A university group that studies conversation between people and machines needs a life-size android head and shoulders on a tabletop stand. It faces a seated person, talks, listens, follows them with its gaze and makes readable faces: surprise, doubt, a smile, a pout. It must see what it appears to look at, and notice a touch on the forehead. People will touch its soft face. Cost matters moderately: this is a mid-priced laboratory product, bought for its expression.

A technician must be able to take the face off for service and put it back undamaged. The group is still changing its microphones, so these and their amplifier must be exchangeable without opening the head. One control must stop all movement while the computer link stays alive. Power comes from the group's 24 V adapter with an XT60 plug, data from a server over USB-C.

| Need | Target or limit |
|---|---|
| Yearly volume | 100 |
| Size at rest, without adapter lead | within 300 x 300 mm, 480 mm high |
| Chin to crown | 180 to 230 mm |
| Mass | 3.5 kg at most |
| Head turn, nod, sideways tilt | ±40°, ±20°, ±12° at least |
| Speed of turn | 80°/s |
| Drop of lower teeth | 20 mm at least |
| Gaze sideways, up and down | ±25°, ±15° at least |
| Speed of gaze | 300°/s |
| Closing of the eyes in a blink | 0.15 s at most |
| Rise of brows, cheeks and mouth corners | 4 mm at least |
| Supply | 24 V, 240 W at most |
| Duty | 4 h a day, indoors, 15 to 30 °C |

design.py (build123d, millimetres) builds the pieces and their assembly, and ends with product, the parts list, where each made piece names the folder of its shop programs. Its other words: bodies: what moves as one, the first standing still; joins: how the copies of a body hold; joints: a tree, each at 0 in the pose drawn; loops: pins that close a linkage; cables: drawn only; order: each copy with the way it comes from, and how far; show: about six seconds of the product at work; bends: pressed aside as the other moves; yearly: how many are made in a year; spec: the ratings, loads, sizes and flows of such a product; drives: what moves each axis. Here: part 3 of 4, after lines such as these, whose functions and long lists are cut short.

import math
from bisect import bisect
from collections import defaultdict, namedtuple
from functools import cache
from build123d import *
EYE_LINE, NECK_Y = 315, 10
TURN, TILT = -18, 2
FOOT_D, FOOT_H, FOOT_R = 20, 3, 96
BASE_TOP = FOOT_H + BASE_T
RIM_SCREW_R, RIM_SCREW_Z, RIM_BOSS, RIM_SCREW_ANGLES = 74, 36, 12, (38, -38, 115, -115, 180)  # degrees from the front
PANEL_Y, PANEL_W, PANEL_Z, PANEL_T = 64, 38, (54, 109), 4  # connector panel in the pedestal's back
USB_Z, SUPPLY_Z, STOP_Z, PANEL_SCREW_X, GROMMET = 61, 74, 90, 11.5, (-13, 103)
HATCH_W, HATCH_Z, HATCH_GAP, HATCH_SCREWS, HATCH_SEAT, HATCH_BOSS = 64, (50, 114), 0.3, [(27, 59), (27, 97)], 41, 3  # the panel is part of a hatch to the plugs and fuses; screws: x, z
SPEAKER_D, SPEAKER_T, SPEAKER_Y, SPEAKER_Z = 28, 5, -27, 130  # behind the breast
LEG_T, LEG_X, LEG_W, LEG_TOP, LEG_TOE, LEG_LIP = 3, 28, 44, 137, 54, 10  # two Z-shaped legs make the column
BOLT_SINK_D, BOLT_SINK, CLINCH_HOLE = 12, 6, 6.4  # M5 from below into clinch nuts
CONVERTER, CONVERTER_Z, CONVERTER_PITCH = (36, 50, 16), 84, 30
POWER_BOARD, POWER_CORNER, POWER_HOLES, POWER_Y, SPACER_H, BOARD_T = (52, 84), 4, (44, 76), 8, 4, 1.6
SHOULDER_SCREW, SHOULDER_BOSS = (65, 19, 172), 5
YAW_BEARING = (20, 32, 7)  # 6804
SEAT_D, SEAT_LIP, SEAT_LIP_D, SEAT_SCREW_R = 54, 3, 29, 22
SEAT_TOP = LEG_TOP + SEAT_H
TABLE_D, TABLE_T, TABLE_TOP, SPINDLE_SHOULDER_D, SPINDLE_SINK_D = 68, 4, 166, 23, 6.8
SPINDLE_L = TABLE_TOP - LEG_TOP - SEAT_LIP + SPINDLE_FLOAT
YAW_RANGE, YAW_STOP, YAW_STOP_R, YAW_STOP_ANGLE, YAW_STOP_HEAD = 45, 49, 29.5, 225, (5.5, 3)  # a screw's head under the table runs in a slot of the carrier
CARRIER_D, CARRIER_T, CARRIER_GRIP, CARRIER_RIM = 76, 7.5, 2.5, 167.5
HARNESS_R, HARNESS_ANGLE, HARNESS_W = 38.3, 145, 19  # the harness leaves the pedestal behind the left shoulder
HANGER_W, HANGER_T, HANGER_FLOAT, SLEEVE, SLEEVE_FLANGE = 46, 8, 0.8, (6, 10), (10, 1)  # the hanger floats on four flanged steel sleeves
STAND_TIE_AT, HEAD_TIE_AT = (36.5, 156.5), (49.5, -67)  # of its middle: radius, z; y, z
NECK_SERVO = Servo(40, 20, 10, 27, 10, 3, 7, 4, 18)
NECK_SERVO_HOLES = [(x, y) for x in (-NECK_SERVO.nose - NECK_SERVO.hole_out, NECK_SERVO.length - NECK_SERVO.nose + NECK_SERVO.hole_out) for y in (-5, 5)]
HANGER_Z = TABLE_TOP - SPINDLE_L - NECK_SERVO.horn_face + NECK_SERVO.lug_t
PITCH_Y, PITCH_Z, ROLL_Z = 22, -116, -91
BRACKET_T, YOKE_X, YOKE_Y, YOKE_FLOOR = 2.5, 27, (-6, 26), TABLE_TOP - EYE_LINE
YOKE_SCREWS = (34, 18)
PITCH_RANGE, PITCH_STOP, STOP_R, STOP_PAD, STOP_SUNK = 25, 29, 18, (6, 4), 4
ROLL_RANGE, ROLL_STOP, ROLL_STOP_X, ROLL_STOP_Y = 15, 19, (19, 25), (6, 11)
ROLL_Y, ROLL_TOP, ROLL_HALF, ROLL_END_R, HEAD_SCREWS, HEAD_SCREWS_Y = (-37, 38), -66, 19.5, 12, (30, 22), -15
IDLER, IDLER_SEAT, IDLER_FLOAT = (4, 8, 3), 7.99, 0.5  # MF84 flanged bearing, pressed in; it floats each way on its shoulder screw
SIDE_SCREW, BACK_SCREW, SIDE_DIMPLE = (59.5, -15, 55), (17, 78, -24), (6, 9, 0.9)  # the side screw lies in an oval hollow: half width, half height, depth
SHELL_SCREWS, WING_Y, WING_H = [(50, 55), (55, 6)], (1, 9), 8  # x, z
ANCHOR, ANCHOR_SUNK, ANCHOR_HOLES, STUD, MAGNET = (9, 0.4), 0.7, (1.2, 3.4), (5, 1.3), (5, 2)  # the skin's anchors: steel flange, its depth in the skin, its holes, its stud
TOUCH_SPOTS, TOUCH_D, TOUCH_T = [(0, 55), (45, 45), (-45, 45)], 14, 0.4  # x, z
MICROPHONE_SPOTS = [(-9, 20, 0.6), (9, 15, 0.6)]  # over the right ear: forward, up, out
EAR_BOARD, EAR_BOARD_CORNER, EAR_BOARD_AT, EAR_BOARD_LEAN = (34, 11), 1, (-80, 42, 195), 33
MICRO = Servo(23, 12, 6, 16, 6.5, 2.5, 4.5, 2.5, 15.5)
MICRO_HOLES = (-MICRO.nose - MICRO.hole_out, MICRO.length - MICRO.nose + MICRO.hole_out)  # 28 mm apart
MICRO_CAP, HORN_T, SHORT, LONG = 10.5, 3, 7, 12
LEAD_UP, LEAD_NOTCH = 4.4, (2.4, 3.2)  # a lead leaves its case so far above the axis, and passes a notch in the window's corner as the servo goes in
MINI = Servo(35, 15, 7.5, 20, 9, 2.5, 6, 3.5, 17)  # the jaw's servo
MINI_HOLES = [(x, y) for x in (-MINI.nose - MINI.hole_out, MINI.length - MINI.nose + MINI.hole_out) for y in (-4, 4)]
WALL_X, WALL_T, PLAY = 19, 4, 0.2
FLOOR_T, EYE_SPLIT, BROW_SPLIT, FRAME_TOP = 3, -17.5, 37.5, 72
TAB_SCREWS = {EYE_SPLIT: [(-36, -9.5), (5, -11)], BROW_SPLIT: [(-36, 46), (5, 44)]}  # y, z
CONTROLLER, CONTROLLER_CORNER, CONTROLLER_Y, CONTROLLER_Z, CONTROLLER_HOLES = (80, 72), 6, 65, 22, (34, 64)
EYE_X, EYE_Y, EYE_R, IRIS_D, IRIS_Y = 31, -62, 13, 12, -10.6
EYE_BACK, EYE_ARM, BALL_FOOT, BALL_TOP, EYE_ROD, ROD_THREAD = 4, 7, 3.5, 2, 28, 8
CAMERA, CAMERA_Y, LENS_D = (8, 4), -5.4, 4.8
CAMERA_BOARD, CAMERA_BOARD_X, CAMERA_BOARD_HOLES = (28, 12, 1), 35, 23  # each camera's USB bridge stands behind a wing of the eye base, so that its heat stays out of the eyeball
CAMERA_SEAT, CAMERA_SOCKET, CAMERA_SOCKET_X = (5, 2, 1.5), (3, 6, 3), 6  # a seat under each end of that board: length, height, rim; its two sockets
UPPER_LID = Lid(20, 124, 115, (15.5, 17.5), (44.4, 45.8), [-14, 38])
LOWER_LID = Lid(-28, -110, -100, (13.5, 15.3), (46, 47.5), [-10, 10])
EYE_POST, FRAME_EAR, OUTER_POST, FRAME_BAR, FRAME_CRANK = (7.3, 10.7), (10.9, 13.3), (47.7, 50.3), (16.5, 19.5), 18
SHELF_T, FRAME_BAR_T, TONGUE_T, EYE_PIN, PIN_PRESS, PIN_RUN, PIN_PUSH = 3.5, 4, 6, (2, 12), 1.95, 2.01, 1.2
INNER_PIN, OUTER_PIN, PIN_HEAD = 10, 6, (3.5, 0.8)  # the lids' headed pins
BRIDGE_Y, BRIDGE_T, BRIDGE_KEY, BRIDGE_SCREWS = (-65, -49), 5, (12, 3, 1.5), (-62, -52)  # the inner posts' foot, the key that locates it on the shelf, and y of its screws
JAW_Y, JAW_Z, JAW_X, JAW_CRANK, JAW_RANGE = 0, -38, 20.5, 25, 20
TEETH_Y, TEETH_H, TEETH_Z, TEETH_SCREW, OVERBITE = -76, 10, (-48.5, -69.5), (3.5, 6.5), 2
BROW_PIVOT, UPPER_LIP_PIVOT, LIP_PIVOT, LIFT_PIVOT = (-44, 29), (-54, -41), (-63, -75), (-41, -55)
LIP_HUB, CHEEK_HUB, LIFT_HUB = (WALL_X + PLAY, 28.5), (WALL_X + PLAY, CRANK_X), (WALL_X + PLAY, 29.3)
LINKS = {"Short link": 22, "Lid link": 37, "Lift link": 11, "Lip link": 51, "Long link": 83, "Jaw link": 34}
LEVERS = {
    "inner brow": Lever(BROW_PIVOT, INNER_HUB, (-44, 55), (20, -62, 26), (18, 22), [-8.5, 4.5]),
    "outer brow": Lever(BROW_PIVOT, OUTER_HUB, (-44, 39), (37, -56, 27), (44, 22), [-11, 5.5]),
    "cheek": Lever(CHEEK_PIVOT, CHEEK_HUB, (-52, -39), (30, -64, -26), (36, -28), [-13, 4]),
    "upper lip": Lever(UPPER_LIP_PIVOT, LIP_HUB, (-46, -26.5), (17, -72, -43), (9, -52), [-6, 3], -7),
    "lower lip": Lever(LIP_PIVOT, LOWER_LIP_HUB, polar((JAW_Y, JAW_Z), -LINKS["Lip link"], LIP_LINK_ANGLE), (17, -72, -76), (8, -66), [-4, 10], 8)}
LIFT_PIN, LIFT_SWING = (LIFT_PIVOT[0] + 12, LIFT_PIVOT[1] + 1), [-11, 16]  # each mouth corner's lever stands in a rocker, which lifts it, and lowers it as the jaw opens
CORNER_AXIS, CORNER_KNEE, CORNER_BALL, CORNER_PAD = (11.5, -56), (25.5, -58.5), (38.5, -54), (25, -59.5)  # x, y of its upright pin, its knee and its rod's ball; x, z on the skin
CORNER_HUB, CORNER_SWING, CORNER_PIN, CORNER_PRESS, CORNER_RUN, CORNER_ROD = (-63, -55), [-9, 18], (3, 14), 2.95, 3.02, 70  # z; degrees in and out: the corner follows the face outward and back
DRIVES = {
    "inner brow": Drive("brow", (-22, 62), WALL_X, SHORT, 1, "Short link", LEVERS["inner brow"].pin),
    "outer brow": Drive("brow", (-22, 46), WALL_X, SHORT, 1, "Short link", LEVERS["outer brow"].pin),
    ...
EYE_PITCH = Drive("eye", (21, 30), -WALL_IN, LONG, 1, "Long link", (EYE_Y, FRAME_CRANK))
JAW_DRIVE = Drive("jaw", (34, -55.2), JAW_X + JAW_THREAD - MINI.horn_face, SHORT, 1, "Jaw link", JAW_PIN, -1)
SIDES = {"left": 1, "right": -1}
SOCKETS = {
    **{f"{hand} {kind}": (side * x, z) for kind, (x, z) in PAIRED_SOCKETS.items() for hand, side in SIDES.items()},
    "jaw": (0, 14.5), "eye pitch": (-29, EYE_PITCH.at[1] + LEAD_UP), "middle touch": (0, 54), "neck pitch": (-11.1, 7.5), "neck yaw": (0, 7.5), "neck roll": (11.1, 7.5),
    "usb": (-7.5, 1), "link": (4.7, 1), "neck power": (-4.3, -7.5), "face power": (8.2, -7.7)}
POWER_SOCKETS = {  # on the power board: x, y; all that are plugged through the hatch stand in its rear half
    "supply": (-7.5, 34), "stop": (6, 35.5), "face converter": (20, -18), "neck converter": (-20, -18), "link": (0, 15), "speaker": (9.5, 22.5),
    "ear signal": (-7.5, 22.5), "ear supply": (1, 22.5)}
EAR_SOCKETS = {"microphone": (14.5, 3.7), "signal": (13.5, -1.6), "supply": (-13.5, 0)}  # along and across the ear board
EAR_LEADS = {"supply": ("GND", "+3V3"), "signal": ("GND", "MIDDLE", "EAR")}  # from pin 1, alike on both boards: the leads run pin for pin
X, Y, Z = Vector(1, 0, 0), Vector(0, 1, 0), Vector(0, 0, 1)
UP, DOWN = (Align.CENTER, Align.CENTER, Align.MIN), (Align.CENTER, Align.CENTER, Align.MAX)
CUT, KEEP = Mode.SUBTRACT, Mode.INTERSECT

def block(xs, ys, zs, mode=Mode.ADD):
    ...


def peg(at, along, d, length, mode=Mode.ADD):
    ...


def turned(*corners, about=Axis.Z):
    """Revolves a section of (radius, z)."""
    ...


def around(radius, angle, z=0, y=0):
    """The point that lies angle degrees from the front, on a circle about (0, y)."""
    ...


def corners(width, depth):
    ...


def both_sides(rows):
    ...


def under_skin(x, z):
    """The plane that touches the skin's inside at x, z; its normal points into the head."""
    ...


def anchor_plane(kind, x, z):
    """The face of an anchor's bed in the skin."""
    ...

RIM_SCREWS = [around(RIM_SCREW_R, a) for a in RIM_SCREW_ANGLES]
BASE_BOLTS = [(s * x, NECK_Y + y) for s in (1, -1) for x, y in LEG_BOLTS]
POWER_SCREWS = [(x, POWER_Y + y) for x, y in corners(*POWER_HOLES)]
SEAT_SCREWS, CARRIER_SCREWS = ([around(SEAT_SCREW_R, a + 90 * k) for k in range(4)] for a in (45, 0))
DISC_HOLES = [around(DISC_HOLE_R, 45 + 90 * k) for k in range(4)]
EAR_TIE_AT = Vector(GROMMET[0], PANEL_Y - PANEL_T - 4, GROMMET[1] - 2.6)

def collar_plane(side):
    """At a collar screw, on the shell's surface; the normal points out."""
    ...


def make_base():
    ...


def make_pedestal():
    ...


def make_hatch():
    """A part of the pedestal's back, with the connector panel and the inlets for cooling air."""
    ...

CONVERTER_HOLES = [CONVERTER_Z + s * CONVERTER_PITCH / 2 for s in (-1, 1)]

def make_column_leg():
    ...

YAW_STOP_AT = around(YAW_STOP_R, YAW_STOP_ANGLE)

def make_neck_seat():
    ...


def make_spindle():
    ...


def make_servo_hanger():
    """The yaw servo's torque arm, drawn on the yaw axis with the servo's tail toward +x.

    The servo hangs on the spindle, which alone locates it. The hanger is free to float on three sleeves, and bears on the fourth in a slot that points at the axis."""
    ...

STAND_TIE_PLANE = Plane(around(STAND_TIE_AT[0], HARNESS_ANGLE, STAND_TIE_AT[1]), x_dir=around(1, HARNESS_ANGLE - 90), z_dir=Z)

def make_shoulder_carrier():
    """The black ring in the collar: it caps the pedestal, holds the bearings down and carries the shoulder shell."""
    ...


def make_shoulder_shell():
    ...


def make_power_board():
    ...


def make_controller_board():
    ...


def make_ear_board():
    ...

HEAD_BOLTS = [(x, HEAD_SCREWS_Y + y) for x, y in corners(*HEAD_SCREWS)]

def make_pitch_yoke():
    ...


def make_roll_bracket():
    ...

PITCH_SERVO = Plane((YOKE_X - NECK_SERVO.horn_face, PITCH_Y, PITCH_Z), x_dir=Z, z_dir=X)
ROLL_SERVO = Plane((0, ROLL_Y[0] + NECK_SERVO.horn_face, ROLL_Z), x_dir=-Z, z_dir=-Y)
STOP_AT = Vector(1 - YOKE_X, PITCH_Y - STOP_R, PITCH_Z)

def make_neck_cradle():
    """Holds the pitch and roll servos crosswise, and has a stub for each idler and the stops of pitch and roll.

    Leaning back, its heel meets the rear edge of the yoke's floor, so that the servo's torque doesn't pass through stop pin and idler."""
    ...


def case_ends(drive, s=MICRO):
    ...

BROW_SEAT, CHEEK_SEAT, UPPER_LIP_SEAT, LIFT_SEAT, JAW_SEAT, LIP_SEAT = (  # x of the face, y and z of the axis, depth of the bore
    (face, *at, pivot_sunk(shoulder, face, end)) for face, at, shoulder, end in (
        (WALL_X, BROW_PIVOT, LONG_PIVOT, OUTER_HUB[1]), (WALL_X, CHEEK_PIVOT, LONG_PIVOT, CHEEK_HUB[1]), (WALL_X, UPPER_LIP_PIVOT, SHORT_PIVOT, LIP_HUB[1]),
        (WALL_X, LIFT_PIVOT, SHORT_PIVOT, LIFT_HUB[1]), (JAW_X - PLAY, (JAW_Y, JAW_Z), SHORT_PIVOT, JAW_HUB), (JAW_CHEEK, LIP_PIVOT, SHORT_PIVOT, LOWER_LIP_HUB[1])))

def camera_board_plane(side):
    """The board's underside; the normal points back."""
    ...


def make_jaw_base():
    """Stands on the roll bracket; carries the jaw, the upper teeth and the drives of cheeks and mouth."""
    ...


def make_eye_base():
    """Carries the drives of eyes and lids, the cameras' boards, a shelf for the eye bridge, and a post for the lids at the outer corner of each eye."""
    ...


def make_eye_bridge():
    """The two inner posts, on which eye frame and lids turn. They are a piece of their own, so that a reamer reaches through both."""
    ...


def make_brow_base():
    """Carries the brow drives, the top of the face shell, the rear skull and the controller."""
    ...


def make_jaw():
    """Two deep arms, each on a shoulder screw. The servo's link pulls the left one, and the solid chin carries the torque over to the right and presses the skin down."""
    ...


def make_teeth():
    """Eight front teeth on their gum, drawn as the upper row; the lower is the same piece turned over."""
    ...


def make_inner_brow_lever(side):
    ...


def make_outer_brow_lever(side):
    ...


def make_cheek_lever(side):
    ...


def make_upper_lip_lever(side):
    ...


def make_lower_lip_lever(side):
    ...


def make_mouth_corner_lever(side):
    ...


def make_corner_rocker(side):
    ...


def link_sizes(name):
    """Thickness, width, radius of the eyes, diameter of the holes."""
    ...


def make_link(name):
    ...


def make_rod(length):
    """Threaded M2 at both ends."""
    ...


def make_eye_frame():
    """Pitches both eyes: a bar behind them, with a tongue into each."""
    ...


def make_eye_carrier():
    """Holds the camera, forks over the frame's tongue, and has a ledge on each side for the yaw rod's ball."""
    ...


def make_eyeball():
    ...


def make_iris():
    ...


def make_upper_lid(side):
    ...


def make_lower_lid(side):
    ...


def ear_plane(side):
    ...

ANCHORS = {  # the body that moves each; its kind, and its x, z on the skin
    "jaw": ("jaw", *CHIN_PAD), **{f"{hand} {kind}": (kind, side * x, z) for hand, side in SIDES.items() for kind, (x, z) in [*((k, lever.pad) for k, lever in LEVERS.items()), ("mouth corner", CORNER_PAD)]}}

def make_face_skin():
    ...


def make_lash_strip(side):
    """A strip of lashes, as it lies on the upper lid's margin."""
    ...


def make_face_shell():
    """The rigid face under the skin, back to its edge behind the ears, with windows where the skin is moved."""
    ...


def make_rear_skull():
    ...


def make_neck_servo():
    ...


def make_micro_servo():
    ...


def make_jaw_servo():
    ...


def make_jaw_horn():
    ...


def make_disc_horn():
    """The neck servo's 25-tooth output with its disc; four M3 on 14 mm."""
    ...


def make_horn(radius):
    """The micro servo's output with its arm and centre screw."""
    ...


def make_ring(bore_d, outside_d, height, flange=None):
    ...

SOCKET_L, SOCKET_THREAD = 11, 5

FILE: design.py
def make_ball():
    """The pierced ball of an M2 ball link, on its collar."""
    with BuildPart() as part:
        Sphere(2)
        peg((0, 0, BALL_TOP), -Z, 2.8, BALL_TOP + BALL_FOOT)
        peg((0, 0, -BALL_FOOT), Z, 2.1, 6, CUT)
    return part.part


def make_ball_socket():
    with BuildPart() as part:
        Cylinder(3, 1.6)
        with Locations(Plane((2.5, 0, 0), z_dir=X)):
            Cone(0.75, 1.8, 2.5, align=UP)
        peg((5, 0, 0), X, 3.6, SOCKET_L - 5)
        Sphere(2.03, mode=CUT)
        peg((SOCKET_L, 0, 0), -X, 2, SOCKET_THREAD + 0.8, CUT)
    return part.part


def make_camera():
    with BuildPart() as part:
        block((-CAMERA[0] / 2, CAMERA[0] / 2), (CAMERA_Y - CAMERA[1], CAMERA_Y), (-CAMERA[0] / 2, CAMERA[0] / 2))
        peg((0, CAMERA_Y, 0), -Y, LENS_D, EYE_R + CAMERA_Y - 0.3)
    return part.part


def make_camera_board():
    """With its chip, and a keyed socket each for the sensor's lead and for USB."""
    with BuildPart() as part:
        Box(*CAMERA_BOARD, align=UP)
        with Locations((0, 0, CAMERA_BOARD[2])):
            Box(6, 6, 1, align=UP)
            with GridLocations(2 * CAMERA_SOCKET_X, 0, 2, 1):
                Box(*CAMERA_SOCKET, align=UP)
        with GridLocations(CAMERA_BOARD_HOLES, 0, 2, 1):
            Hole(1.2)
    return part.part


def make_converter():
    with BuildPart() as part:
        Box(*CONVERTER, align=DOWN)
        with Locations((0, 0, -CONVERTER[2])), GridLocations(4, 0, 8, 1):
            Box(1.6, CONVERTER[1], 3, align=UP, mode=CUT)
        with GridLocations(0, CONVERTER_PITCH, 1, 2):
            Hole(1.5, 6)
    return part.part


def panel_unit(body, depth, mouth=None, button_d=0):
    """A socket or switch that goes in from outside, on a flange with two screws."""
    with BuildPart() as part:
        with BuildSketch():
            RectangleRounded(2 * PANEL_SCREW_X + 7, body[1] + 3, 3)
            with GridLocations(2 * PANEL_SCREW_X, 0, 2, 1):
                Circle(1.2, mode=CUT)
        extrude(amount=2)
        Box(*body, depth, align=DOWN)
        if mouth:
            with Locations((0, 0, 2)):
                Box(*mouth, 8, align=DOWN, mode=CUT)
        else:
            turned((0, 2), (4, 2), (4, 6), (button_d / 2, 6), (button_d / 2, 9), (button_d / 2 - 3, 11), (0, 11))
    return part.part


def make_supply_socket():
    return panel_unit((16, 8), 14, mouth=(14, 6.4))  # XT60


def make_usb_socket():
    return panel_unit((12, 7), 14, mouth=(8.4, 2.6))  # USB-C


def make_stop_switch():
    return panel_unit((13, 13), 16, button_d=16)


def make_grommet():
    with BuildPart() as part:
        turned((2, 1), (4.2, 1), (4.2, 0), (3, 0), (3, -PANEL_T), (3.5, -PANEL_T), (3, -PANEL_T - 1), (2, -PANEL_T - 1))
    return part.part


def make_speaker():
    with BuildPart() as part:
        turned((0, 1.5), (SPEAKER_D / 2 - 2, 0.3), (SPEAKER_D / 2 - 2, 0), (SPEAKER_D / 2, 0), (SPEAKER_D / 2, 2.5), (8, 3), (8, SPEAKER_T), (0, SPEAKER_T))
    return part.part


def make_microphone():
    with BuildPart() as part:
        Box(7, 7, 5, align=UP)
        fillet(part.edges().filter_by(Axis.Z), 1)
        peg((0, 0, 5), -Z, 1.5, 1, CUT)
    return part.part


# ======== Where each copy sits, what it moves with, and when it goes in

STAND = Location()
COLUMN = Pos(0, NECK_Y, 0)
NECK = Pos(0, NECK_Y, EYE_LINE) * Rot(0, 0, TURN) * Pos(0, -NECK_Y, 0)
HEAD = NECK * Pos(0, 0, ROLL_Z) * Rot(0, TILT, 0) * Pos(0, 0, -ROLL_Z)
TABLE = COLUMN * Rot(0, 0, TURN)
PLACES, BODIES, PADS = defaultdict(list), defaultdict(list), {}
ORDER, JOINS, JOINTS, LOOPS, AXES, BENDS, CABLES = [], [], [], [], [], [], []
STALL = {"Micro servo": 0.22, "Jaw servo": 1.1, "Neck servo": 3.4}  # N m; a third of it is borne for good
NO_LOAD = {"Micro servo": 600, "Jaw servo": 550, "Neck servo": 200}  # degrees a second


def spot(frame, point):
    return [round(v, 3) for v in (frame * Pos(point)).position]


def way(frame, direction):
    return [round(v, 5) for v in ((frame * Pos(direction)).position - frame.position).normalized()]


def on(at=(0, 0, 0), facing=Z, x_dir=None):
    return Plane(at, x_dir=x_dir, z_dir=facing)


def place(piece, body, frame, plane=Plane.XY):
    PLACES[piece].append(frame * Location(plane))
    BODIES[body].append(f"{piece}-{len(PLACES[piece])}")
    return BODIES[body][-1]


def put(order, copies, frame, coming, travel):
    order.append({"put": copies, "from": way(frame, coming), "travel": travel})


def fit(order, piece, body, frame, planes=(Plane.XY,), travel=40, coming=None):
    """Places copies of a piece, and puts them in along their own z unless told otherwise."""
    ways = defaultdict(list)
    for plane in planes:
        ways[tuple(way(STAND, coming or plane.z_dir))].append(place(piece, body, frame, plane))
    for direction, copies in ways.items():
        put(order, copies, frame, direction, travel)
    return BODIES[body][-len(planes):]


def fit_group(order, name, group, frame, coming, travel):
    order.append({"group": name, "steps": group})
    put(order, [f"@{name}"], frame, coming, travel)


def tie(order, piece, body, frame, plane, holder):
    order.append({"put": [place(piece, body, frame, plane)], "in_place": "tied"})
    JOINS.append([f"{piece}-1", holder, "tie"])


def hinge(name, parent, body, frame, at, axis, travel=None):
    JOINTS.append({"name": name, "type": "hinge", "on": parent, "moves": body, "at": spot(frame, at), "axis": way(frame, axis), **({"range": travel} if travel else {})})


def driven(joint, servo, ratio=1, speed=None, **more):
    kind = servo[0].rpartition("-")[0]
    AXES.append({"joint": joint, "by": servo, "rated": round(STALL[kind] * ratio / 3, 3), "peak": round(STALL[kind] * ratio, 3), "speed": speed or round(NO_LOAD[kind] / ratio), **more})


def fit_neck_servo(order, frame, plane, bodies, horn_x, screwed_from=1):
    s = NECK_SERVO
    unit = [place("Neck servo", bodies[0], frame, plane), place("Disc horn", bodies[1], frame, on(plane.origin, plane.z_dir, horn_x))]
    put(order, unit, frame, plane.z_dir * screwed_from, 60)
    fit(order, "Screw 2.9x9.5", bodies[0], frame, [on(plane.from_local_coords((*hole, s.lug_t * (screwed_from > 0))), plane.z_dir * screwed_from) for hole in NECK_SERVO_HOLES])
    return unit


def fit_bearing(order, kind, bodies, frame, plane, housing):
    rings = [place(f"{kind} outer ring", bodies[0], frame, plane), place(f"{kind} inner ring", bodies[1], frame, plane)]
    put(order, rings, frame, plane.z_dir, 25)
    JOINS.append([rings[0], housing, "press"])


def fit_inserts(order, body, holder, *seats):
    """The pivots' inserts are knurled, and melted into the bores' floors by an iron with a depth stop"""
    planes = [on((s * (x - sunk), y, z), X * s) for x, y, z, sunk in seats for s in (1, -1)]
    JOINS.extend([insert, holder, "press"] for insert in fit(order, "Insert M2.5", body, HEAD, planes, 20))

def build_stand():
    fit(ORDER, "Base", "stand", STAND, [on(Z * FOOT_H)])
    JOINS.extend([foot, "Base-1", "glue"] for foot in fit(ORDER, "Foot", "stand", STAND, [on(around(FOOT_R, 45 + 90 * k, FOOT_H)) for k in range(4)], 10, -Z))
    fit(ORDER, "Board spacer", "stand", STAND, [on((x, y, BASE_TOP)) for x, y in POWER_SCREWS])
    fit(ORDER, "Power board", "stand", STAND, [on((0, POWER_Y, BASE_TOP + SPACER_H))])
    fit(ORDER, "Screw 2.9x16", "stand", STAND, [on((x, y, BASE_TOP + SPACER_H + BOARD_T)) for x, y in POWER_SCREWS])

    column, under_legs = [], LEG_TOP - LEG_T
    fit(column, "Neck seat", "stand", COLUMN, [on(Z * LEG_TOP)])
    for k in range(2):
        fit_bearing(column, "Yaw bearing", ("stand", "turntable"), COLUMN, on(Z * (LEG_TOP + SEAT_LIP + k * YAW_BEARING[2])), "Neck seat-1")
    fit(column, "Column leg", "stand", COLUMN, [on(x_dir=X * s) for s in (1, -1)], coming=-Z)
    JOINS.extend([nut, f"Column leg-{k // 2 + 1}", "press"] for k, nut in enumerate(fit(column, "Clinch nut M5", "stand", STAND, [on((x, y, BASE_TOP + LEG_T)) for x, y in BASE_BOLTS], 15)))
    fit(column, "Servo hanger", "stand", COLUMN, [on(Z * HANGER_Z, x_dir=Y)], 110, -Z)
    fit(column, "Sleeve", "stand", COLUMN, [on(p + Z * under_legs, -Z) for p in SEAT_SCREWS], 15)  # the column's screws clamp metal only
    fit(column, "Cap screw M3x20", "stand", COLUMN, [on(p + Z * (under_legs - SLEEVE[1] - SLEEVE_FLANGE[1]), -Z) for p in SEAT_SCREWS])
    yaw = fit_neck_servo(column, COLUMN, on(Z * (HANGER_Z - NECK_SERVO.lug_t), x_dir=Y), ("stand", "turntable"), around(1, 90 + TURN), -1)
    for s, piece in ((1, "Face converter"), (-1, "Neck converter")):
        fit(column, piece, "stand", COLUMN, [on((s * LEG_X, 0, CONVERTER_Z), X * s, Y)], 60, -Y)
        fit(column, "Button screw M3x8", "stand", COLUMN, [on((s * (LEG_X + LEG_T), 0, z), X * s) for z in CONVERTER_HOLES])
    fit_group(ORDER, "column", column, STAND, Z, 60)
    fit(ORDER, "Washer M5", "stand", STAND, [on((x, y, FOOT_H + BOLT_SINK), -Z) for x, y in BASE_BOLTS])
    fit(ORDER, "Cap screw M5x30", "stand", STAND, [on((x, y, FOOT_H + BOLT_SINK - 1), -Z) for x, y in BASE_BOLTS], 50)

    pedestal = []
    fit(pedestal, "Pedestal", "stand", STAND)
    fit(pedestal, "Speaker", "stand", STAND, [on((0, SPEAKER_Y, SPEAKER_Z), Y)], 20)
    pedestal[-1]["path"] = [[0, 20, 0], [0, 0, 50]]
    JOINS.append(["Speaker-1", "Pedestal-1", "glue"])
    fit_group(ORDER, "pedestal", pedestal, STAND, Z, 140)
    fit(ORDER, "Wood screw 4x20", "stand", STAND, [on(p + Z * RIM_SCREW_Z) for p in RIM_SCREWS])

    hatch = []  # its leads, and the speaker's, are plugged into the power board before it is shut
    fit(hatch, "Hatch", "stand", STAND)
    fit(hatch, "Grommet", "stand", STAND, [on((GROMMET[0], PANEL_Y, GROMMET[1]), Y)])
    tie(hatch, "Ear cable tie", "stand", STAND, on(EAR_TIE_AT, -Y, X), "Hatch-1")
    for piece, z in (("Supply socket", SUPPLY_Z), ("USB socket", USB_Z), ("Stop switch", STOP_Z)):
        fit(hatch, piece, "stand", STAND, [on((0, PANEL_Y, z), Y, X)])
        fit(hatch, "Screw 2x7", "stand", STAND, [on((s * PANEL_SCREW_X, PANEL_Y + 2, z), Y) for s in (1, -1)])
    fit_group(ORDER, "hatch", hatch, STAND, Y, 50)
    fit(ORDER, "Screw 2.9x9.5", "stand", STAND, [on((x, HATCH_SEAT + HATCH_BOSS, z), Y) for x, z in both_sides(HATCH_SCREWS)])

    fit(ORDER, "Shoulder carrier", "stand", COLUMN)
    fit(ORDER, "Button screw M3x8", "stand", COLUMN, [on(p + Z * (SEAT_TOP + CARRIER_GRIP)) for p in CARRIER_SCREWS])
    spindle = []
    fit(spindle, "Spindle", "turntable", TABLE, [on(Z * (TABLE_TOP - SPINDLE_L))])
    fit(spindle, "Cap screw M3x4", "turntable", TABLE, [on(YAW_STOP_AT + Z * (TABLE_TOP - TABLE_T), -Z)])
    fit_group(ORDER, "spindle", spindle, TABLE, Z, 40)
    fit(ORDER, "Flat screw M3x30", "turntable", TABLE, [on(p + Z * TABLE_TOP) for p in DISC_HOLES])
    hinge("neck yaw", "stand", "turntable", COLUMN, Z * SEAT_TOP, Z, [-YAW_RANGE - TURN, YAW_RANGE - TURN])
    driven("neck yaw", yaw, speed=90)


def build_neck():
    fit(ORDER, "Pitch yoke", "turntable", NECK)
    fit(ORDER, "Button screw M3x6", "turntable", NECK, [on((x, NECK_Y + y, YOKE_FLOOR + BRACKET_T)) for x, y in corners(*YOKE_SCREWS)])
    cradle, outside = [], YOKE_X + BRACKET_T
    fit(cradle, "Neck cradle", "cradle", NECK)
    pitch = fit_neck_servo(cradle, NECK, PITCH_SERVO, ("cradle", "turntable"), Z)
    roll = fit_neck_servo(cradle, NECK, ROLL_SERVO, ("cradle", "head"), around(1, 90).rotate(Axis.Y, TILT))
    fit_group(ORDER, "cradle", cradle, NECK, Z, 60)
    fit(ORDER, "Button screw M3x6", "turntable", NECK, [on((outside, PITCH_Y + p.X, PITCH_Z + p.Y), X) for p in DISC_HOLES])
    fit_bearing(ORDER, "Idler", ("turntable", "cradle"), NECK, on((-YOKE_X - 0.1, PITCH_Y, PITCH_Z), -X), "Pitch yoke-1")
    fit(ORDER, "Idler screw", "cradle", NECK, [on((IDLER_FLOAT - YOKE_X, PITCH_Y, PITCH_Z), -X)])
    fit(ORDER, "Stop pad", "cradle", NECK, [on(STOP_AT, -X)])
    fit(ORDER, "Stop screw", "cradle", NECK, [on(STOP_AT + X * STOP_SUNK, -X)])
    hinge("neck pitch", "turntable", "cradle", NECK, (0, PITCH_Y, PITCH_Z), X, [-PITCH_RANGE, PITCH_RANGE])
    hinge("neck roll", "cradle", "head", NECK, (0, 0, ROLL_Z), Y, [-ROLL_RANGE - TILT, ROLL_RANGE - TILT])
    driven("neck pitch", pitch, speed=90)
    driven("neck roll", roll, speed=60)

    seat = []
    fit(seat, "Jaw base", "head", HEAD)
    JOINS.extend([insert, "Jaw base-1", "press"] for insert in fit(seat, "Insert M3", "head", HEAD, [on((x, y, ROLL_TOP), -Z) for x, y in HEAD_BOLTS]))  # knurled, and melted in with an iron
    fit_inserts(seat, "head", "Jaw base-1", CHEEK_SEAT, UPPER_LIP_SEAT, LIFT_SEAT, JAW_SEAT)
    fit(seat, "Roll bracket", "head", HEAD, coming=-Z)
    fit(seat, "Button screw M3x8", "head", HEAD, [on((x, y, ROLL_TOP - BRACKET_T), -Z) for x, y in HEAD_BOLTS])
    fit_group(ORDER, "neck seat", seat, HEAD, Z, 50)
    fit(ORDER, "Button screw M3x6", "head", HEAD, [on((p.X, ROLL_Y[0] - BRACKET_T, ROLL_Z + p.Y), -Y) for p in DISC_HOLES])
    fit_bearing(ORDER, "Idler", ("head", "cradle"), HEAD, on((0, ROLL_Y[1] + 0.1, ROLL_Z), Y), "Roll bracket-1")
    fit(ORDER, "Idler screw", "cradle", NECK, [on((0, ROLL_Y[1] - IDLER_FLOAT, ROLL_Z), Y)])

    fit(ORDER, "Shoulder shell", "stand", STAND, travel=120, coming=(0, -1, 0.2))
    x, y, z = SHOULDER_SCREW
    fit(ORDER, "Screw 2.9x13", "stand", STAND, [on((s * x, y, z + SHOULDER_BOSS)) for s in (1, -1)] + [collar_plane(s).offset(-0.8) for s in (1, -1)])


def horn_pin(drive):
    """y, z of the horn's pin: where the horn's circle meets that of the link."""
    if not drive.link:
        return drive.pin
    (y, z), (py, pz), length = drive.at, drive.pin, LINKS[drive.link]
    reach = math.hypot(py - y, pz - z)
    angle = math.atan2(pz - z, py - y) + drive.hand * math.acos((drive.horn ** 2 + reach ** 2 - length ** 2) / (2 * drive.horn * reach))
    return y + drive.horn * math.cos(angle), z + drive.horn * math.sin(angle)


def leverage(drive, pivot):
    """Turns of the horn for one of its lever, at rest: the ratio of the link's distances from their axes."""
    (ay, az), (by, bz) = horn_pin(drive), drive.pin
    arm = lambda y, z: abs((by - ay) * (z - az) - (bz - az) * (y - ay))
    return arm(*pivot) / arm(*drive.at)


def servo_of(drive):
    """Sizes, holes in the lugs, and the names of case, horn and link screw."""
    if drive is JAW_DRIVE:
        return MINI, MINI_HOLES, "Jaw servo", "Jaw horn", "Jaw link screw"
    return MICRO, [(x, 0) for x in MICRO_HOLES], "Micro servo", "Short horn" if drive.horn == SHORT else "Long horn", "Link screw"


def fit_servo(order, name, drive, side):
    """A servo in its wall; its horn is a body of its own."""
    (s, holes, case, horn, _), (y, z), (py, pz), out = servo_of(drive), drive.at, horn_pin(drive), X * side
    seat = on((side * drive.seat, y, z), out, Y * drive.tail)
    unit = [place(case, "head", HEAD, seat), place(horn, f"{name} horn", HEAD, on(seat.origin, out, (0, py - y, pz - z)))]
    put(order, unit, HEAD, out, s.below + 2 if drive is EYE_PITCH or drive.base == "brow" else 50)
    fit(order, "Screw 2x7", "head", HEAD, [on(seat.from_local_coords((*hole, s.lug_t)), out) for hole in holes], 12)
    return unit


def horn_hinge(name, drive, side):
    hinge(f"{name} servo", "head", f"{name} horn", HEAD, (side * (drive.seat + servo_of(drive)[0].horn_face - HORN_T), *drive.at), X)


def fit_link(order, name, drive, side, lever):
    """The link from a horn to its lever, on two shoulder screws."""
    (s, *_, screw), out, middle = servo_of(drive), X * side, PLAY + link_sizes(drive.link)[0] / 2
    start, end = (Vector(side * (drive.seat + s.horn_face), *pin) for pin in (horn_pin(drive), drive.pin))
    fit(order, drive.link, f"{name} link", HEAD, [on(start + out * PLAY, out, end - start)], 40, Z if drive is EYE_PITCH else out)
    fit(order, screw, f"{name} horn", HEAD, [on(start, out)], 12)
    fit(order, screw, lever, HEAD, [on(end, out)], 12)
    horn_hinge(name, drive, side)
    hinge(f"{name} link", f"{name} horn", f"{name} link", HEAD, start + out * middle, X)
    LOOPS.append({"between": [f"{name} link", lever], "at": spot(HEAD, end + out * middle), "axis": way(HEAD, X)})


def fit_rod(order, name, drive, side, piece, length, lever, ball):
    """The rod from a horn to a lever that turns about z, with a ball link at each end; ball: the middle of the lever's one."""
    rod, link = f"{name} rod", []
    ends = ((on(ball, Z, Y), lever), (on((side * (drive.seat + MICRO.horn_face + BALL_FOOT), *drive.pin), X * side, -Y), f"{name} horn"))
    near, far = (plane.origin for plane, _ in ends)
    along = (far - near).normalized()
    fit(link, piece, rod, HEAD, [on((near + far) / 2 - along * length / 2, along)])
    for (plane, body), inward in zip(ends, (along, -along)):
        fit(link, "Nut M2", rod, HEAD, [on(plane.origin + inward * (SOCKET_L + 1.6), -inward)], 15)  # it locks the rod's length
        put(link, [place("Ball socket", rod, HEAD, on(plane.origin, plane.z_dir - inward * inward.dot(plane.z_dir), inward)), place("Ball", body, HEAD, plane)], HEAD, -inward, 15)
    fit_group(order, rod, link, HEAD, X * side, 30)
    if piece == "Eye rod":  # it passes inside the lids' outer post
        order[-1]["path"] = [[length * v for v in way(HEAD, direction)] for direction, length in ((X * side, 5.5), (-Z, 30))]
    for plane, body in ends:
        fit(order, "Screw 2x10", body, HEAD, [plane.offset(BALL_TOP)], 15)
    horn_hinge(name, drive, side)
    JOINTS.append({"name": rod, "type": "ball", "on": f"{name} horn", "moves": rod, "at": spot(HEAD, far), "axis": way(HEAD, along)})
    LOOPS.append({"between": [rod, lever], "at": spot(HEAD, near), "type": "ball"})


def fit_pivot(order, piece, body, seat, side):
    x, y, z, sunk = seat
    fit(order, piece, body, HEAD, [on((side * (x - sunk), y, z), X * side)])


def fit_lever(order, kind, hand, parent="head"):
    lever, name = LEVERS[kind], f"{hand} {kind}"
    copy, = fit(order, f"{name} lever".capitalize(), name, HEAD, coming=X * SIDES[hand], travel=60)
    hinge(name, parent, name, HEAD, (SIDES[hand] * sum(lever.hub) / 2, *lever.pivot), X, lever.swing)
    PADS[name] = copy


def drive_lever(order, kind, hand, servo):
    name = f"{hand} {kind}"
    fit_link(order, name, DRIVES[kind], SIDES[hand], name)
    driven(name, servo, leverage(DRIVES[kind], LEVERS[kind].pivot))


def fit_servos(order, base):
    return {(hand, kind): fit_servo(order, f"{hand} {kind}", drive, side) for hand, side in SIDES.items() for kind, drive in DRIVES.items() if drive.base == base}


def fit_teeth(order, body, plane):
    fit(order, "Teeth", body, HEAD, [plane], 20, -plane.z_dir)
    fit(order, "Screw 2x7", body, HEAD, [on(plane.from_local_coords((s * TEETH_SCREW[0], TEETH_SCREW[1], -2.5)), -plane.z_dir) for s in (1, -1)], 15)


def fit_mouth_corner(hand, servos):
    """One servo rocks the corner up and down; the other swings it out and back, or in and forward."""
    side, lift, corner, group = SIDES[hand], f"{hand} corner lift", f"{hand} mouth corner", []
    (x, y), (ball_x, ball_y), middle = CORNER_AXIS, CORNER_BALL, sum(CORNER_HUB) / 2
    rocker, = fit(group, f"{hand} corner rocker".capitalize(), lift, HEAD)
    PADS[corner], = fit(group, f"{corner} lever".capitalize(), corner, HEAD, coming=-Y)
    JOINS.append([*fit(group, "Corner pin", lift, HEAD, [on((side * x, y, middle - CORNER_PIN[1] / 2))], 20), rocker, "press"])
    fit_group(ORDER, corner, group, HEAD, X * side, 60)
    fit_pivot(ORDER, "Short pivot", "head", LIFT_SEAT, side)
    hinge(lift, "head", lift, HEAD, (side * sum(LIFT_HUB) / 2, *LIFT_PIVOT), X, LIFT_SWING)
    hinge(corner, lift, corner, HEAD, (side * x, y, middle), Z * side, CORNER_SWING)
    fit_link(ORDER, lift, DRIVES["corner lift"], side, lift)
    fit_rod(ORDER, corner, DRIVES["mouth corner"], side, "Corner rod", CORNER_ROD, corner, (side * ball_x, ball_y, LIFT_PIVOT[1]))
    driven(lift, servos[hand, "corner lift"], leverage(DRIVES["corner lift"], LIFT_PIVOT))
    driven(corner, servos[hand, "mouth corner"], (ball_x - x) / DRIVES["mouth corner"].horn)


def build_jaw_module():
    servo = fit_servo(ORDER, "jaw", JAW_DRIVE, 1)
    fit_teeth(ORDER, "head", on((0, TEETH_Y, TEETH_Z[0])))
    jaw = []
    PADS["jaw"], = fit(jaw, "Jaw", "jaw", HEAD)
    fit_inserts(jaw, "jaw", "Jaw-1", LIP_SEAT)
    fit_teeth(jaw, "jaw", on((0, TEETH_Y + OVERBITE, TEETH_Z[1]), -Z, -X))
    hinge("jaw", "head", "jaw", HEAD, (0, JAW_Y, JAW_Z), X, [0, JAW_RANGE])
    for hand, side in SIDES.items():
        fit_lever(jaw, "lower lip", hand, "jaw")
        fit_pivot(jaw, "Short pivot", "jaw", LIP_SEAT, side)
    fit_group(ORDER, "jaw", jaw, HEAD, (0, -1, -0.3), 90)
    for side in SIDES.values():
        fit_pivot(ORDER, "Short pivot", "head", JAW_SEAT, side)
    fit_link(ORDER, "jaw", JAW_DRIVE, 1, "jaw")
    driven("jaw", servo, JAW_CRANK / JAW_DRIVE.horn, speed=120)

    servos = fit_servos(ORDER, "jaw")
    for hand, side in SIDES.items():
        drive_lever(ORDER, "lower lip", hand, servos[hand, "lower lip"])
        fit_mouth_corner(hand, servos)
        for kind, pivot, seat in (("upper lip", "Short pivot", UPPER_LIP_SEAT), ("cheek", "Long pivot", CHEEK_SEAT)):
            fit_lever(ORDER, kind, hand)
            fit_pivot(ORDER, pivot, "head", seat, side)
            drive_lever(ORDER, kind, hand, servos[hand, kind])


def fit_eye(order, hand):
    """Carrier, camera, yaw rod and eyeball of one eye; the rod's ball lies on the pitch axis."""
    side, eye = SIDES[hand], f"{hand} eye"
    centre = Vector(side * EYE_X, EYE_Y, 0)
    carrier, = fit(order, "Eye carrier", eye, HEAD, [on(centre)], 30, -Y)
    pin, = fit(order, "Eye pin", eye, HEAD, [on(centre - Z * EYE_PIN[1] / 2)], 20)
    camera, = fit(order, "Camera", eye, HEAD, [on(centre)], 20, -Y)
    hinge(f"{eye} yaw", "eye frame", eye, HEAD, centre, Z, [-30, 30])
    fit_rod(order, f"{eye} yaw", DRIVES["eye yaw"], side, "Eye rod", EYE_ROD, eye, centre + X * (side * EYE_ARM))
    ball, iris = (fit(order, piece, eye, HEAD, [on(centre)], 30, -Y)[0] for piece in ("Eyeball", "Iris"))
    JOINS.extend([[pin, carrier, "press"], [camera, carrier, "glue"], [ball, carrier, "glue"], [iris, ball, "glue"]])


def build_eye_module():
    module = []
    fit(module, "Eye base", "head", HEAD)
    fit(module, "Eye bridge", "head", HEAD)  # a mandrel through all four posts keeps them in line while its screws are tightened
    fit(module, "Screw 2x8", "head", HEAD, [on((0, y, EYE_SPLIT), -Z) for y in BRIDGE_SCREWS], 12)
    boards = [camera_board_plane(side) for side in SIDES.values()]
    fit(module, "Camera board", "head", HEAD, boards, 15)
    fit(module, "Screw 2x7", "head", HEAD, [on(board.from_local_coords((s * CAMERA_BOARD_HOLES / 2, 0, CAMERA_BOARD[2])), Y) for board in boards for s in (1, -1)], 12)
    pitch = fit_servo(module, "eye pitch", EYE_PITCH, 1)
    servos = fit_servos(module, "eye")
    fit(module, "Eye frame", "eye frame", HEAD)
    hinge("eye pitch", "head", "eye frame", HEAD, (0, EYE_Y, 0), X, [-20, 20])
    fit_link(module, "eye pitch", EYE_PITCH, 1, "eye frame")
    driven("eye pitch", pitch, leverage(EYE_PITCH, (EYE_Y, 0)))
    for hand, side in SIDES.items():
        fit_eye(module, hand)
        driven(f"{hand} eye yaw", servos[hand, "eye yaw"], EYE_ARM / SHORT)
        for kind, lid, coming in (("upper lid", UPPER_LID, (0, -0.3, 1)), ("lower lid", LOWER_LID, (0, -0.4, -1))):
            name = f"{hand} {kind}"
            fit(module, name.capitalize(), name, HEAD, coming=coming)
            hinge(name, "head", name, HEAD, (side * sum(lid.inner) / 2, EYE_Y, 0), X, lid.swing)
        inner, = fit(module, "Inner lid pin", "head", HEAD, [on((side * EYE_POST[0], EYE_Y, 0), X * -side)], INNER_PIN + 1)
        module[-1]["path"] = [[(INNER_PIN + 1) * v for v in module[-1]["from"]], [30 * v for v in way(HEAD, -Y)]]
        outer, = fit(module, "Outer lid pin", "head", HEAD, [on((side * OUTER_POST[1], EYE_Y, 0), X * side)], 15)
        JOINS.extend([[inner, "Eye bridge-1", "press"], [outer, "Eye base-1", "press"]])
        for kind in ("upper lid", "lower lid"):
            name = f"{hand} {kind}"
            fit_link(module, name, DRIVES[kind], side, name)
            driven(name, servos[hand, kind], leverage(DRIVES[kind], (EYE_Y, 0)))
    stack("eye module", module, EYE_SPLIT)


def stack(name, module, split):
    fit_group(ORDER, name, module, HEAD, Z, 50)
    fit(ORDER, "Screw 2x8", "head", HEAD, [on((s * WALL_X, y, z), X * s) for s in (1, -1) for y, z in TAB_SCREWS[split]], 12)


def build_brow_module():
    module = []
    fit(module, "Brow base", "head", HEAD)
    fit_inserts(module, "head", "Brow base-1", BROW_SEAT)
    servos = fit_servos(module, "brow")
    for hand, side in SIDES.items():
        for kind in ("inner brow", "outer brow"):
            fit_lever(module, kind, hand)
        fit_pivot(module, "Long pivot", "head", BROW_SEAT, side)
        for kind in ("inner brow", "outer brow"):
            drive_lever(module, kind, hand, servos[hand, kind])
    stack("brow module", module, BROW_SPLIT)
    fit(ORDER, "Controller board", "head", HEAD, [on((0, CONTROLLER_Y + BOARD_T, CONTROLLER_Z), -Y, X)], coming=Y)
    fit(ORDER, "Screw 2.9x9.5", "head", HEAD, [on((x, CONTROLLER_Y + BOARD_T, CONTROLLER_Z + z), Y) for x, z in corners(*CONTROLLER_HOLES)])
    tie(ORDER, "Stand cable tie", "stand", COLUMN, STAND_TIE_PLANE, "Shoulder carrier-1")
    tie(ORDER, "Head cable tie", "head", HEAD, on((0, *HEAD_TIE_AT), Z, X), "Jaw base-1")


EAR_BOARD_PLANE = on(EAR_BOARD_AT, around(1, -30), around(math.sin(math.radians(EAR_BOARD_LEAN)), 60, math.cos(math.radians(EAR_BOARD_LEAN))))
MICROPHONES = [Plane(ear_plane(-1).from_local_coords(spot), x_dir=ear_plane(-1).x_dir, z_dir=ear_plane(-1).z_dir) for spot in MICROPHONE_SPOTS]


def build_covers():
    mask = []  # shell, sensors, skin and anchors are bonded on the bench; the mask comes off whole, with four screws, when the skull is off
    fit(mask, "Face shell", "head", HEAD)
    for x, z in TOUCH_SPOTS:
        plane = under_skin(x, z).offset(2 * TOUCH_T)
        JOINS.append([*fit(mask, "Touch sensor", "head", HEAD, [on(plane.origin, -plane.z_dir)], 15), "Face shell-1", "glue"])
    fit(mask, "Face skin", "head", HEAD, travel=130, coming=-Y)
    JOINS.append(["Face skin-1", "Face shell-1", "glue"])  # silicone adhesive
    for body, at in ANCHORS.items():
        pad = anchor_plane(*at)
        magnet, = fit(ORDER, "Magnet", body, HEAD, [pad.offset(STUD[1])], 8, -pad.z_dir)
        anchor, = fit(mask, "Anchor", body, HEAD, [pad], 8)
        JOINS.extend([[magnet, PADS[body], "glue"], [anchor, magnet, "magnet"]])
        BENDS.extend(["Face skin-1", copy] for copy in (anchor, magnet, PADS[body]))
    fit_group(ORDER, "mask", mask, HEAD, -Y, 130)
    fit(ORDER, "Screw 2.9x16", "head", HEAD, [on((x, WING_Y[1], z), Y) for x, z in both_sides(SHELL_SCREWS)])
    for hand in SIDES:
        lash, lid = *fit(ORDER, f"{hand} lash strip".capitalize(), f"{hand} upper lid", HEAD, coming=-Y), f"{hand} upper lid-1".capitalize()
        JOINS.append([lash, lid, "glue"])
        BENDS.extend(["Face skin-1", copy] for copy in (lash, lid))
    fit(ORDER, "Rear skull", "head", HEAD, travel=130, coming=(0, 1, 0.4))
    (sx, sy, sz), (bx, by, bz) = SIDE_SCREW, BACK_SCREW
    fit(ORDER, "Screw 2.2x8", "head", HEAD, [on((s * (sx + 3), sy, sz), X * s) for s in (1, -1)])
    fit(ORDER, "Screw 2.9x9.5", "head", HEAD, [on((s * bx, by + 2.5, bz), Y) for s in (1, -1)])
    fit(ORDER, "Microphone", "head", HEAD, MICROPHONES)
    fit(ORDER, "Ear board", "head", STAND, [EAR_BOARD_PLANE], coming=-X)  # it swings freely on these leads, and comes to lie on the shoulder when the head leans


for build in (build_stand, build_neck, build_jaw_module, build_eye_module, build_brow_module, build_covers):
    build()



TRUNK = 2.6
WIRE, STRAND, NECK_STRAND = 1, 0.9, 1.3  # a single wire; one wire of a flat lead, 28 and 24 AWG
RED, YELLOW, BROWN, DARK = "#b02020 rubber", "#e0b828 rubber", "#7a3a20 rubber", "black rubber"
SERVO_LEAD, TWIN_LEAD = (BROWN, RED, YELLOW), (DARK, RED)  # ground, supply, pulse
TRUNK_Y, NAPE_Z, LOOP_OUT = 51, -73, 24  # where the harness rises in the head, and how far its service loop is led back


def run(body, frame, *points):
    return [(body, (frame * Pos(point)).position) for point in points]


def mark(body, at, heading):
    return [body, [round(v, 2) for v in at], [round(v, 3) for v in heading.normalized()]]


def laid(d, route):
    """Marks along a route of straight runs, whose corners are bent to 3.4 diameters."""
    marks = [mark(*route[0], route[1][1] - route[0][1])]
    for (_, before), (body, corner), (_, after) in zip(route, route[1:], route[2:]):
        come, go = (corner - before).normalized(), (after - corner).normalized()
        half = math.radians(come.get_angle(go)) / 2
        back = max(3.4 * d * math.tan(half), d)
        middle = [mark(body, corner + (go - come).normalized() * (back * math.tan(half / 2)), come + go)] if half > 0.4 else []
        marks += [mark(body, corner - come * back, come), *middle, mark(body, corner + go * back, go)]
    return marks + [mark(*route[-1], route[-1][1] - route[-2][1])]


def draped(route):
    """Marks along a wire that hangs in one smooth curve."""
    points = [at for _, at in route]
    heading = lambda a, b: (b - a).normalized() if (b - a).length else Vector()
    return [mark(body, at, heading(before, at) + heading(at, after)) for (body, at), before, after in zip(route, points[:1] + points, points[1:] + points[-1:])]


def cable(d, finish, *routes):
    """Between two routes the cable hangs free."""
    CABLES.append({"d": d, "finish": finish, "through": [m for route in routes for m in laid(d, route)]})


def flat_lead(finishes, *routes, d=STRAND):
    """Wires bonded side by side."""
    marks, across, offsets = [m for route in routes for m in laid(1.45 * d, route)], X if routes[0][0][0] == "stand" else Plane(HEAD).x_dir, []
    for _, _, heading in marks:
        across = (across - Vector(heading) * across.dot(Vector(heading))).normalized()
        offsets.append(across * d)
    for k, finish in enumerate(finishes):
        through = [mark(body, Vector(at) + offset * (k - (len(finishes) - 1) / 2), Vector(heading)) for (body, at, heading), offset in zip(marks, offsets)]
        CABLES.append({"d": d, "finish": finish, "through": through})


def to_controller(name, turn_y=TRUNK_Y):
    x, z = SOCKETS[name]
    return run("head", HEAD, (x, turn_y, z), (x, CONTROLLER_Y, z))


def to_power_board(name, turn_z):
    return run("stand", STAND, *((*POWER_SOCKETS[name], z) for z in (turn_z, BASE_TOP + SPACER_H + BOARD_T)))


def wire_face():
    lanes = {  # x at which a lead leaves its servo, the y of its first bend, the y, z of its other corners; the y at which it meets its socket's line
        "inner brow": (6, 20, [], 40), "outer brow": (6, 20, [], 40), "upper lid": (6, 10, [], 30), "eye yaw": (6, 2, [(12, 15.5)], 44), "lower lid": (6, 13.5, [(13.5, 11.5)], 36),
        "upper lip": (2.2, -17, [(-12, -18.5), (14, -18.5), (14, 11.5)], 45), "corner lift": (2.2, 19.5, [(19.5, 5)], 42), "lower lip": (5.4, 18.5, [(18.5, 5)], 36),
        "cheek": (8.8, 18.5, [(18.5, -1.5)], 40), "mouth corner": (12, 19, [(19, -1.5)], 34)}
    for hand, s in SIDES.items():
        for kind, (x, first_y, corners_yz, turn_y) in lanes.items():
            drive = DRIVES[kind]
            y, z = case_ends(drive)[drive.lead > 0], drive.at[1] + LEAD_UP
            flat_lead(SERVO_LEAD, run("head", HEAD, *((s * x, *p) for p in ((y, z), (first_y, z), *corners_yz))) + to_controller(f"{hand} {kind}", turn_y))
        x, z = SOCKETS[f"{hand} camera"]
        sensor, usb = (camera_board_plane(s).from_local_coords((k * CAMERA_SOCKET_X, 0, CAMERA_BOARD[2] + CAMERA_SOCKET[2])) for k in (-1, 1))
        cable(WIRE, DARK, run(f"{hand} eye", HEAD, (s * EYE_X, EYE_Y + CAMERA_Y - 2.5, CAMERA[0] / 2), (s * EYE_X, EYE_Y + CAMERA_Y - 1, 7.2), (s * EYE_X, EYE_Y + 1, 7.2)), run("head", HEAD, (s * 28, -47.5, 9.5), (s * 18, -42.5, 13), (s * 20, -42.5, 20), (x, -35, z), (x, sensor.Y + 5, z), sensor + Y * 5, sensor))  # with slack behind the eye
        cable(WIRE, DARK, run("head", HEAD, usb, usb + Y * 5, (usb.X, usb.Y + 9, z)) + to_controller(f"{hand} camera"))
    y, z = case_ends(JAW_DRIVE, MINI)[1], JAW_DRIVE.at[1]
    flat_lead(SERVO_LEAD, run("head", HEAD, (-3.5, y, z), (-3.5, y + 7, z), (-3.5, y + 5, -20)) + to_controller("jaw", y), d=NECK_STRAND)
    flat_lead(SERVO_LEAD, to_controller("eye pitch", EYE_PITCH.at[0] + MICRO.length - MICRO.nose))
    for (x, z), name in zip(TOUCH_SPOTS, ("middle touch", "left touch", "right touch")):
        plane, level = under_skin(x, z).offset(2 * TOUCH_T), SOCKETS[name][1]
        flat_lead(TWIN_LEAD, run("head", HEAD, plane.origin, plane.offset(6).origin, (0.92 * x, -34, level), (0.92 * x, 14, level)) + to_controller(name))


def wire_neck():
    s, (x, y) = NECK_SERVO, POWER_SOCKETS["link"]
    rear = NECK_Y + CONVERTER[0] / 2
    sources = {
        "usb": (DARK, [(0, PANEL_Y - 14, USB_Z), (0, 40.5, USB_Z), (14, 40.5, 69), (16.5, 45.2, 81)], 104),
        "neck power": (RED, [(-20, rear, 82), (-20, 39.5, 82), (10, 37.5, 82)], 84),
        "neck yaw": (SERVO_LEAD, [(0, NECK_Y + s.length - s.nose, 99), (0, 49, 99), (2, 47, 112)], 117),
        "face power": (RED, [(25, rear, 104)], 104),
        "link": (DARK, [(x, y, BASE_TOP + SPACER_H + BOARD_T), (x, y, 62), (14, 35, 76), (18, 33, 100)], 116)}
    for name, (finish, points, rise_z) in sources.items():  # the harness: up through the carrier's notch, then in a service loop to the nape
        lane, out = SOCKETS[name][0], around(1, HARNESS_ANGLE)
        riser = around(HARNESS_R, HARNESS_ANGLE, 0, NECK_Y) + around(0.9 * lane, HARNESS_ANGLE - 90)
        below = run("stand", STAND, *points, riser + Z * rise_z, riser + Z * (CARRIER_RIM + 4), riser + Z * (CARRIER_RIM + 6) + out * LOOP_OUT)
        above = run("head", HEAD, (lane, TRUNK_Y + LOOP_OUT, NAPE_Z - 3), (lane, TRUNK_Y, NAPE_Z - 5)) + to_controller(name)
        if finish is SERVO_LEAD:
            flat_lead(finish, below, above, d=NECK_STRAND)
        else:
            cable(TRUNK, finish, below, above)
    for name, start in (("neck pitch", (-13, PITCH_Y, PITCH_Z - s.nose)), ("neck roll", (-4, 3, ROLL_Z + s.nose - s.length))):
        x, y, _ = start
        flat_lead(SERVO_LEAD, run("cradle", NECK, start, (x, y, -133), (x, 42, -133), (x, 54, -127)), run("head", HEAD, (SOCKETS[name][0], TRUNK_Y + 9, NAPE_Z - 10), (SOCKETS[name][0], TRUNK_Y, NAPE_Z - 1)) + to_controller(name), d=NECK_STRAND)


def wire_stand():
    cable(TRUNK, RED, run("stand", STAND, (0, PANEL_Y - 14, SUPPLY_Z)) + to_power_board("supply", SUPPLY_Z))
    cable(TRUNK, RED, run("stand", STAND, (0, PANEL_Y - 16, STOP_Z)) + to_power_board("stop", STOP_Z))
    back, z = SPEAKER_Y + SPEAKER_T, SPEAKER_Z - 5
    flat_lead(TWIN_LEAD, run("stand", STAND, (0, back, z), (0, back + 5, z), (6, back + 5, 56)) + to_power_board("speaker", 56))
    for name in ("face converter", "neck converter"):
        cable(TRUNK, RED, run("stand", STAND, (POWER_SOCKETS[name][0], NECK_Y - CONVERTER[0] / 2, CONVERTER_Z)) + to_power_board(name, CONVERTER_Z))

def wire_ear():
    """A twisted pair hangs from the microphones to the ear board; five wires go on behind the shoulder into the pedestal."""
    on_board = lambda name, out, across, up=1: EAR_BOARD_PLANE.from_local_coords((EAR_SOCKETS[name][0] + out, EAR_SOCKETS[name][1] + across, BOARD_T + up))
    top, foot = Vector(-63, 49, 298), Vector(-68, 42, 226)
    for k, (finish, microphone) in enumerate(zip((DARK, RED), MICROPHONES)):
        hook = [microphone.from_local_coords(p) for p in ((0, 3.5, 2.5), (0, 7, 2.3))] + [ear_plane(-1).from_local_coords(p) for p in EAR_HOOKS[k]]
        twist = [top + (foot - top) * (n / 20) + around(0.55, 90 * n + 180 * k) for n in range(21)]
        CABLES.append({"d": WIRE, "finish": finish, "through": draped(run("head", HEAD, *hook) + run("head", STAND, *twist, on_board("microphone", 5, 1.2 * k - 0.6, 1.4), on_board("microphone", 0, 1.2 * k - 0.6, -0.5)))})
        second = [at + ear_plane(-1).x_dir * 1.2 for at in hook]  # its other wire is spliced in behind the ear
        CABLES.append({"d": WIRE, "finish": (RED, DARK)[k], "through": draped(run("head", HEAD, *second) + run("head", STAND, top + around(0.55, 180 - 180 * k)))})
    loops = {  # points on the board's side, then on the stand's; all of the loop hangs free, and pays out as the head turns
        "signal": ([(-63, 38, 214), (-57, 43, 207), (-60, 50, 190)], [(-105, 73, 122), (-99, 74, 97), (-99, 75, 71), (-84, 78, 42), (-52, 88, 56)]),
        "supply": ([(-94, 51, 173)], [(-117, 73, 127), (-131, 75, 85), (-124, 80, 50), (-104, 84, 39), (-50, 91, 50)])}
    wires = [(name, (DARK, RED, YELLOW)[pin], pin - (len(EAR_LEADS[name]) - 1) / 2) for name in loops for pin in range(len(EAR_LEADS[name]))]
    for k, (name, finish, across) in enumerate(wires):
        (near, far), out = loops[name], 1 if name == "signal" else -1  # the two sockets face opposite ways
        shift = Vector(-1.6, 0.6, 0.4) * out * across
        x, z = GROMMET[0] + 1.1 * math.sin(math.radians(72 * k)), GROMMET[1] + 1.1 * math.cos(math.radians(72 * k))
        outside = run("head", STAND, on_board(name, 0, out * across * 1.1), on_board(name, 5 * out, out * across * 1.1), *(Vector(p) + shift for p in near))
        outside += run("stand", STAND, *(Vector(p) + shift for p in far), (x - 6, PANEL_Y + 22, z - 10), (x, PANEL_Y + 8, z), (x, PANEL_Y + 3, z))
        u, v = POWER_SOCKETS[f"ear {name}"]
        inside = run("stand", STAND, (x, PANEL_Y - PANEL_T, z), (x, 45, z), (x, 43, z - 14), (u + 2 * across, v, 80), (u + 2 * across, v, BASE_TOP + SPACER_H + BOARD_T))
        CABLES.append({"d": WIRE, "finish": finish, "through": draped(outside) + laid(WIRE, inside)})


EAR_HOOKS = [[(-8.5, 31.5, -1), (-10.5, 30, -6), (-15, 22, -7), (-18.5, 8, -6)], [(6, 28.5, 0), (1, 32, -4), (-10, 29.5, -7.5), (-16, 22, -8), (-19.5, 8, -7)]]  # over the right ear: forward, up, out

for wire in (wire_face, wire_neck, wire_stand, wire_ear):
    wire()


def copies(piece, shape):
    return [at * shape for at in PLACES[piece]]


if __name__ == "__main__":
    assembly = Compound(children=[
        *copies("Base", make_base()),  # Base
        *copies("Pedestal", make_pedestal()),  # Pedestal
        *copies("Hatch", make_hatch()),  # Hatch
        *copies("Shoulder shell", make_shoulder_shell()),  # Shoulder shell
        *copies("Shoulder carrier", make_shoulder_carrier()),  # Shoulder carrier
        *copies("Column leg", make_column_leg()),  # Column leg
        *copies("Servo hanger", make_servo_hanger()),  # Servo hanger
        *copies("Neck seat", make_neck_seat()),  # Neck seat
        *copies("Spindle", make_spindle()),  # Spindle
        *copies("Pitch yoke", make_pitch_yoke()),  # Pitch yoke
        *copies("Roll bracket", make_roll_bracket()),  # Roll bracket
        *copies("Neck cradle", make_neck_cradle()),  # Neck cradle
        *copies("Jaw base", make_jaw_base()),  # Jaw base
        *copies("Eye base", make_eye_base()),  # Eye base
        *copies("Eye bridge", make_eye_bridge()),  # Eye bridge
        *copies("Brow base", make_brow_base()),  # Brow base
        *copies("Jaw", make_jaw()),  # Jaw
        *copies("Teeth", make_teeth()),  # Teeth
        *copies("Eye frame", make_eye_frame()),  # Eye frame
        *copies("Eye carrier", make_eye_carrier()),  # Eye carrier
        *copies("Eyeball", make_eyeball()),  # Eyeball
        *copies("Iris", make_iris()),  # Iris
        *copies("Eye rod", make_rod(EYE_ROD)),  # Eye rod
        *copies("Corner rod", make_rod(CORNER_ROD)),  # Corner rod
        *copies("Face shell", make_face_shell()),  # Face shell
        *copies("Face skin", make_face_skin()),  # Face skin
        *copies("Rear skull", make_rear_skull()),  # Rear skull
        *copies("Power board", make_power_board()),  # Power board
        *copies("Controller board", make_controller_board()),  # Controller board
        *copies("Ear board", make_ear_board()),  # Ear board
        *copies("Left upper lid", make_upper_lid(1)),  # Left upper lid
        *copies("Right upper lid", make_upper_lid(-1)),  # Right upper lid
        *copies("Left lower lid", make_lower_lid(1)),  # Left lower lid
        *copies("Right lower lid", make_lower_lid(-1)),  # Right lower lid
        *copies("Left inner brow lever", make_inner_brow_lever(1)),  # Left inner brow lever
        *copies("Right inner brow lever", make_inner_brow_lever(-1)),  # Right inner brow lever
        *copies("Left outer brow lever", make_outer_brow_lever(1)),  # Left outer brow lever
        *copies("Right outer brow lever", make_outer_brow_lever(-1)),  # Right outer brow lever
        *copies("Left cheek lever", make_cheek_lever(1)),  # Left cheek lever
        *copies("Right cheek lever", make_cheek_lever(-1)),  # Right cheek lever
        *copies("Left upper lip lever", make_upper_lip_lever(1)),  # Left upper lip lever
        *copies("Right upper lip lever", make_upper_lip_lever(-1)),  # Right upper lip lever
        *copies("Left lower lip lever", make_lower_lip_lever(1)),  # Left lower lip lever
        *copies("Right lower lip lever", make_lower_lip_lever(-1)),  # Right lower lip lever
        *copies("Left mouth corner lever", make_mouth_corner_lever(1)),  # Left mouth corner lever
        *copies("Right mouth corner lever", make_mouth_corner_lever(-1)),  # Right mouth corner lever
        *copies("Left corner rocker", make_corner_rocker(1)),  # Left corner rocker
        *copies("Right corner rocker", make_corner_rocker(-1)),  # Right corner rocker
        *copies("Left lash strip", make_lash_strip(1)),  # Left lash strip
        *copies("Right lash strip", make_lash_strip(-1)),  # Right lash strip
        *copies("Short link", make_link("Short link")),  # Short link
        *copies("Lid link", make_link("Lid link")),  # Lid link
        *copies("Lift link", make_link("Lift link")),  # Lift link
        *copies("Lip link", make_link("Lip link")),  # Lip link
        *copies("Long link", make_link("Long link")),  # Long link
        *copies("Jaw link", make_link("Jaw link")),  # Jaw link
        *copies("Neck servo", make_neck_servo()),  # Neck servo
        *copies("Disc horn", make_disc_horn()),  # Disc horn
        *copies("Micro servo", make_micro_servo()),  # Micro servo
        *copies("Short horn", make_horn(SHORT)),  # Short horn
        *copies("Long horn", make_horn(LONG)),  # Long horn
        *copies("Jaw servo", make_jaw_servo()),  # Jaw servo
        *copies("Jaw horn", make_jaw_horn()),  # Jaw horn
        *copies("Yaw bearing outer ring", make_ring(24.4, *YAW_BEARING[1:])),  # Yaw bearing outer ring
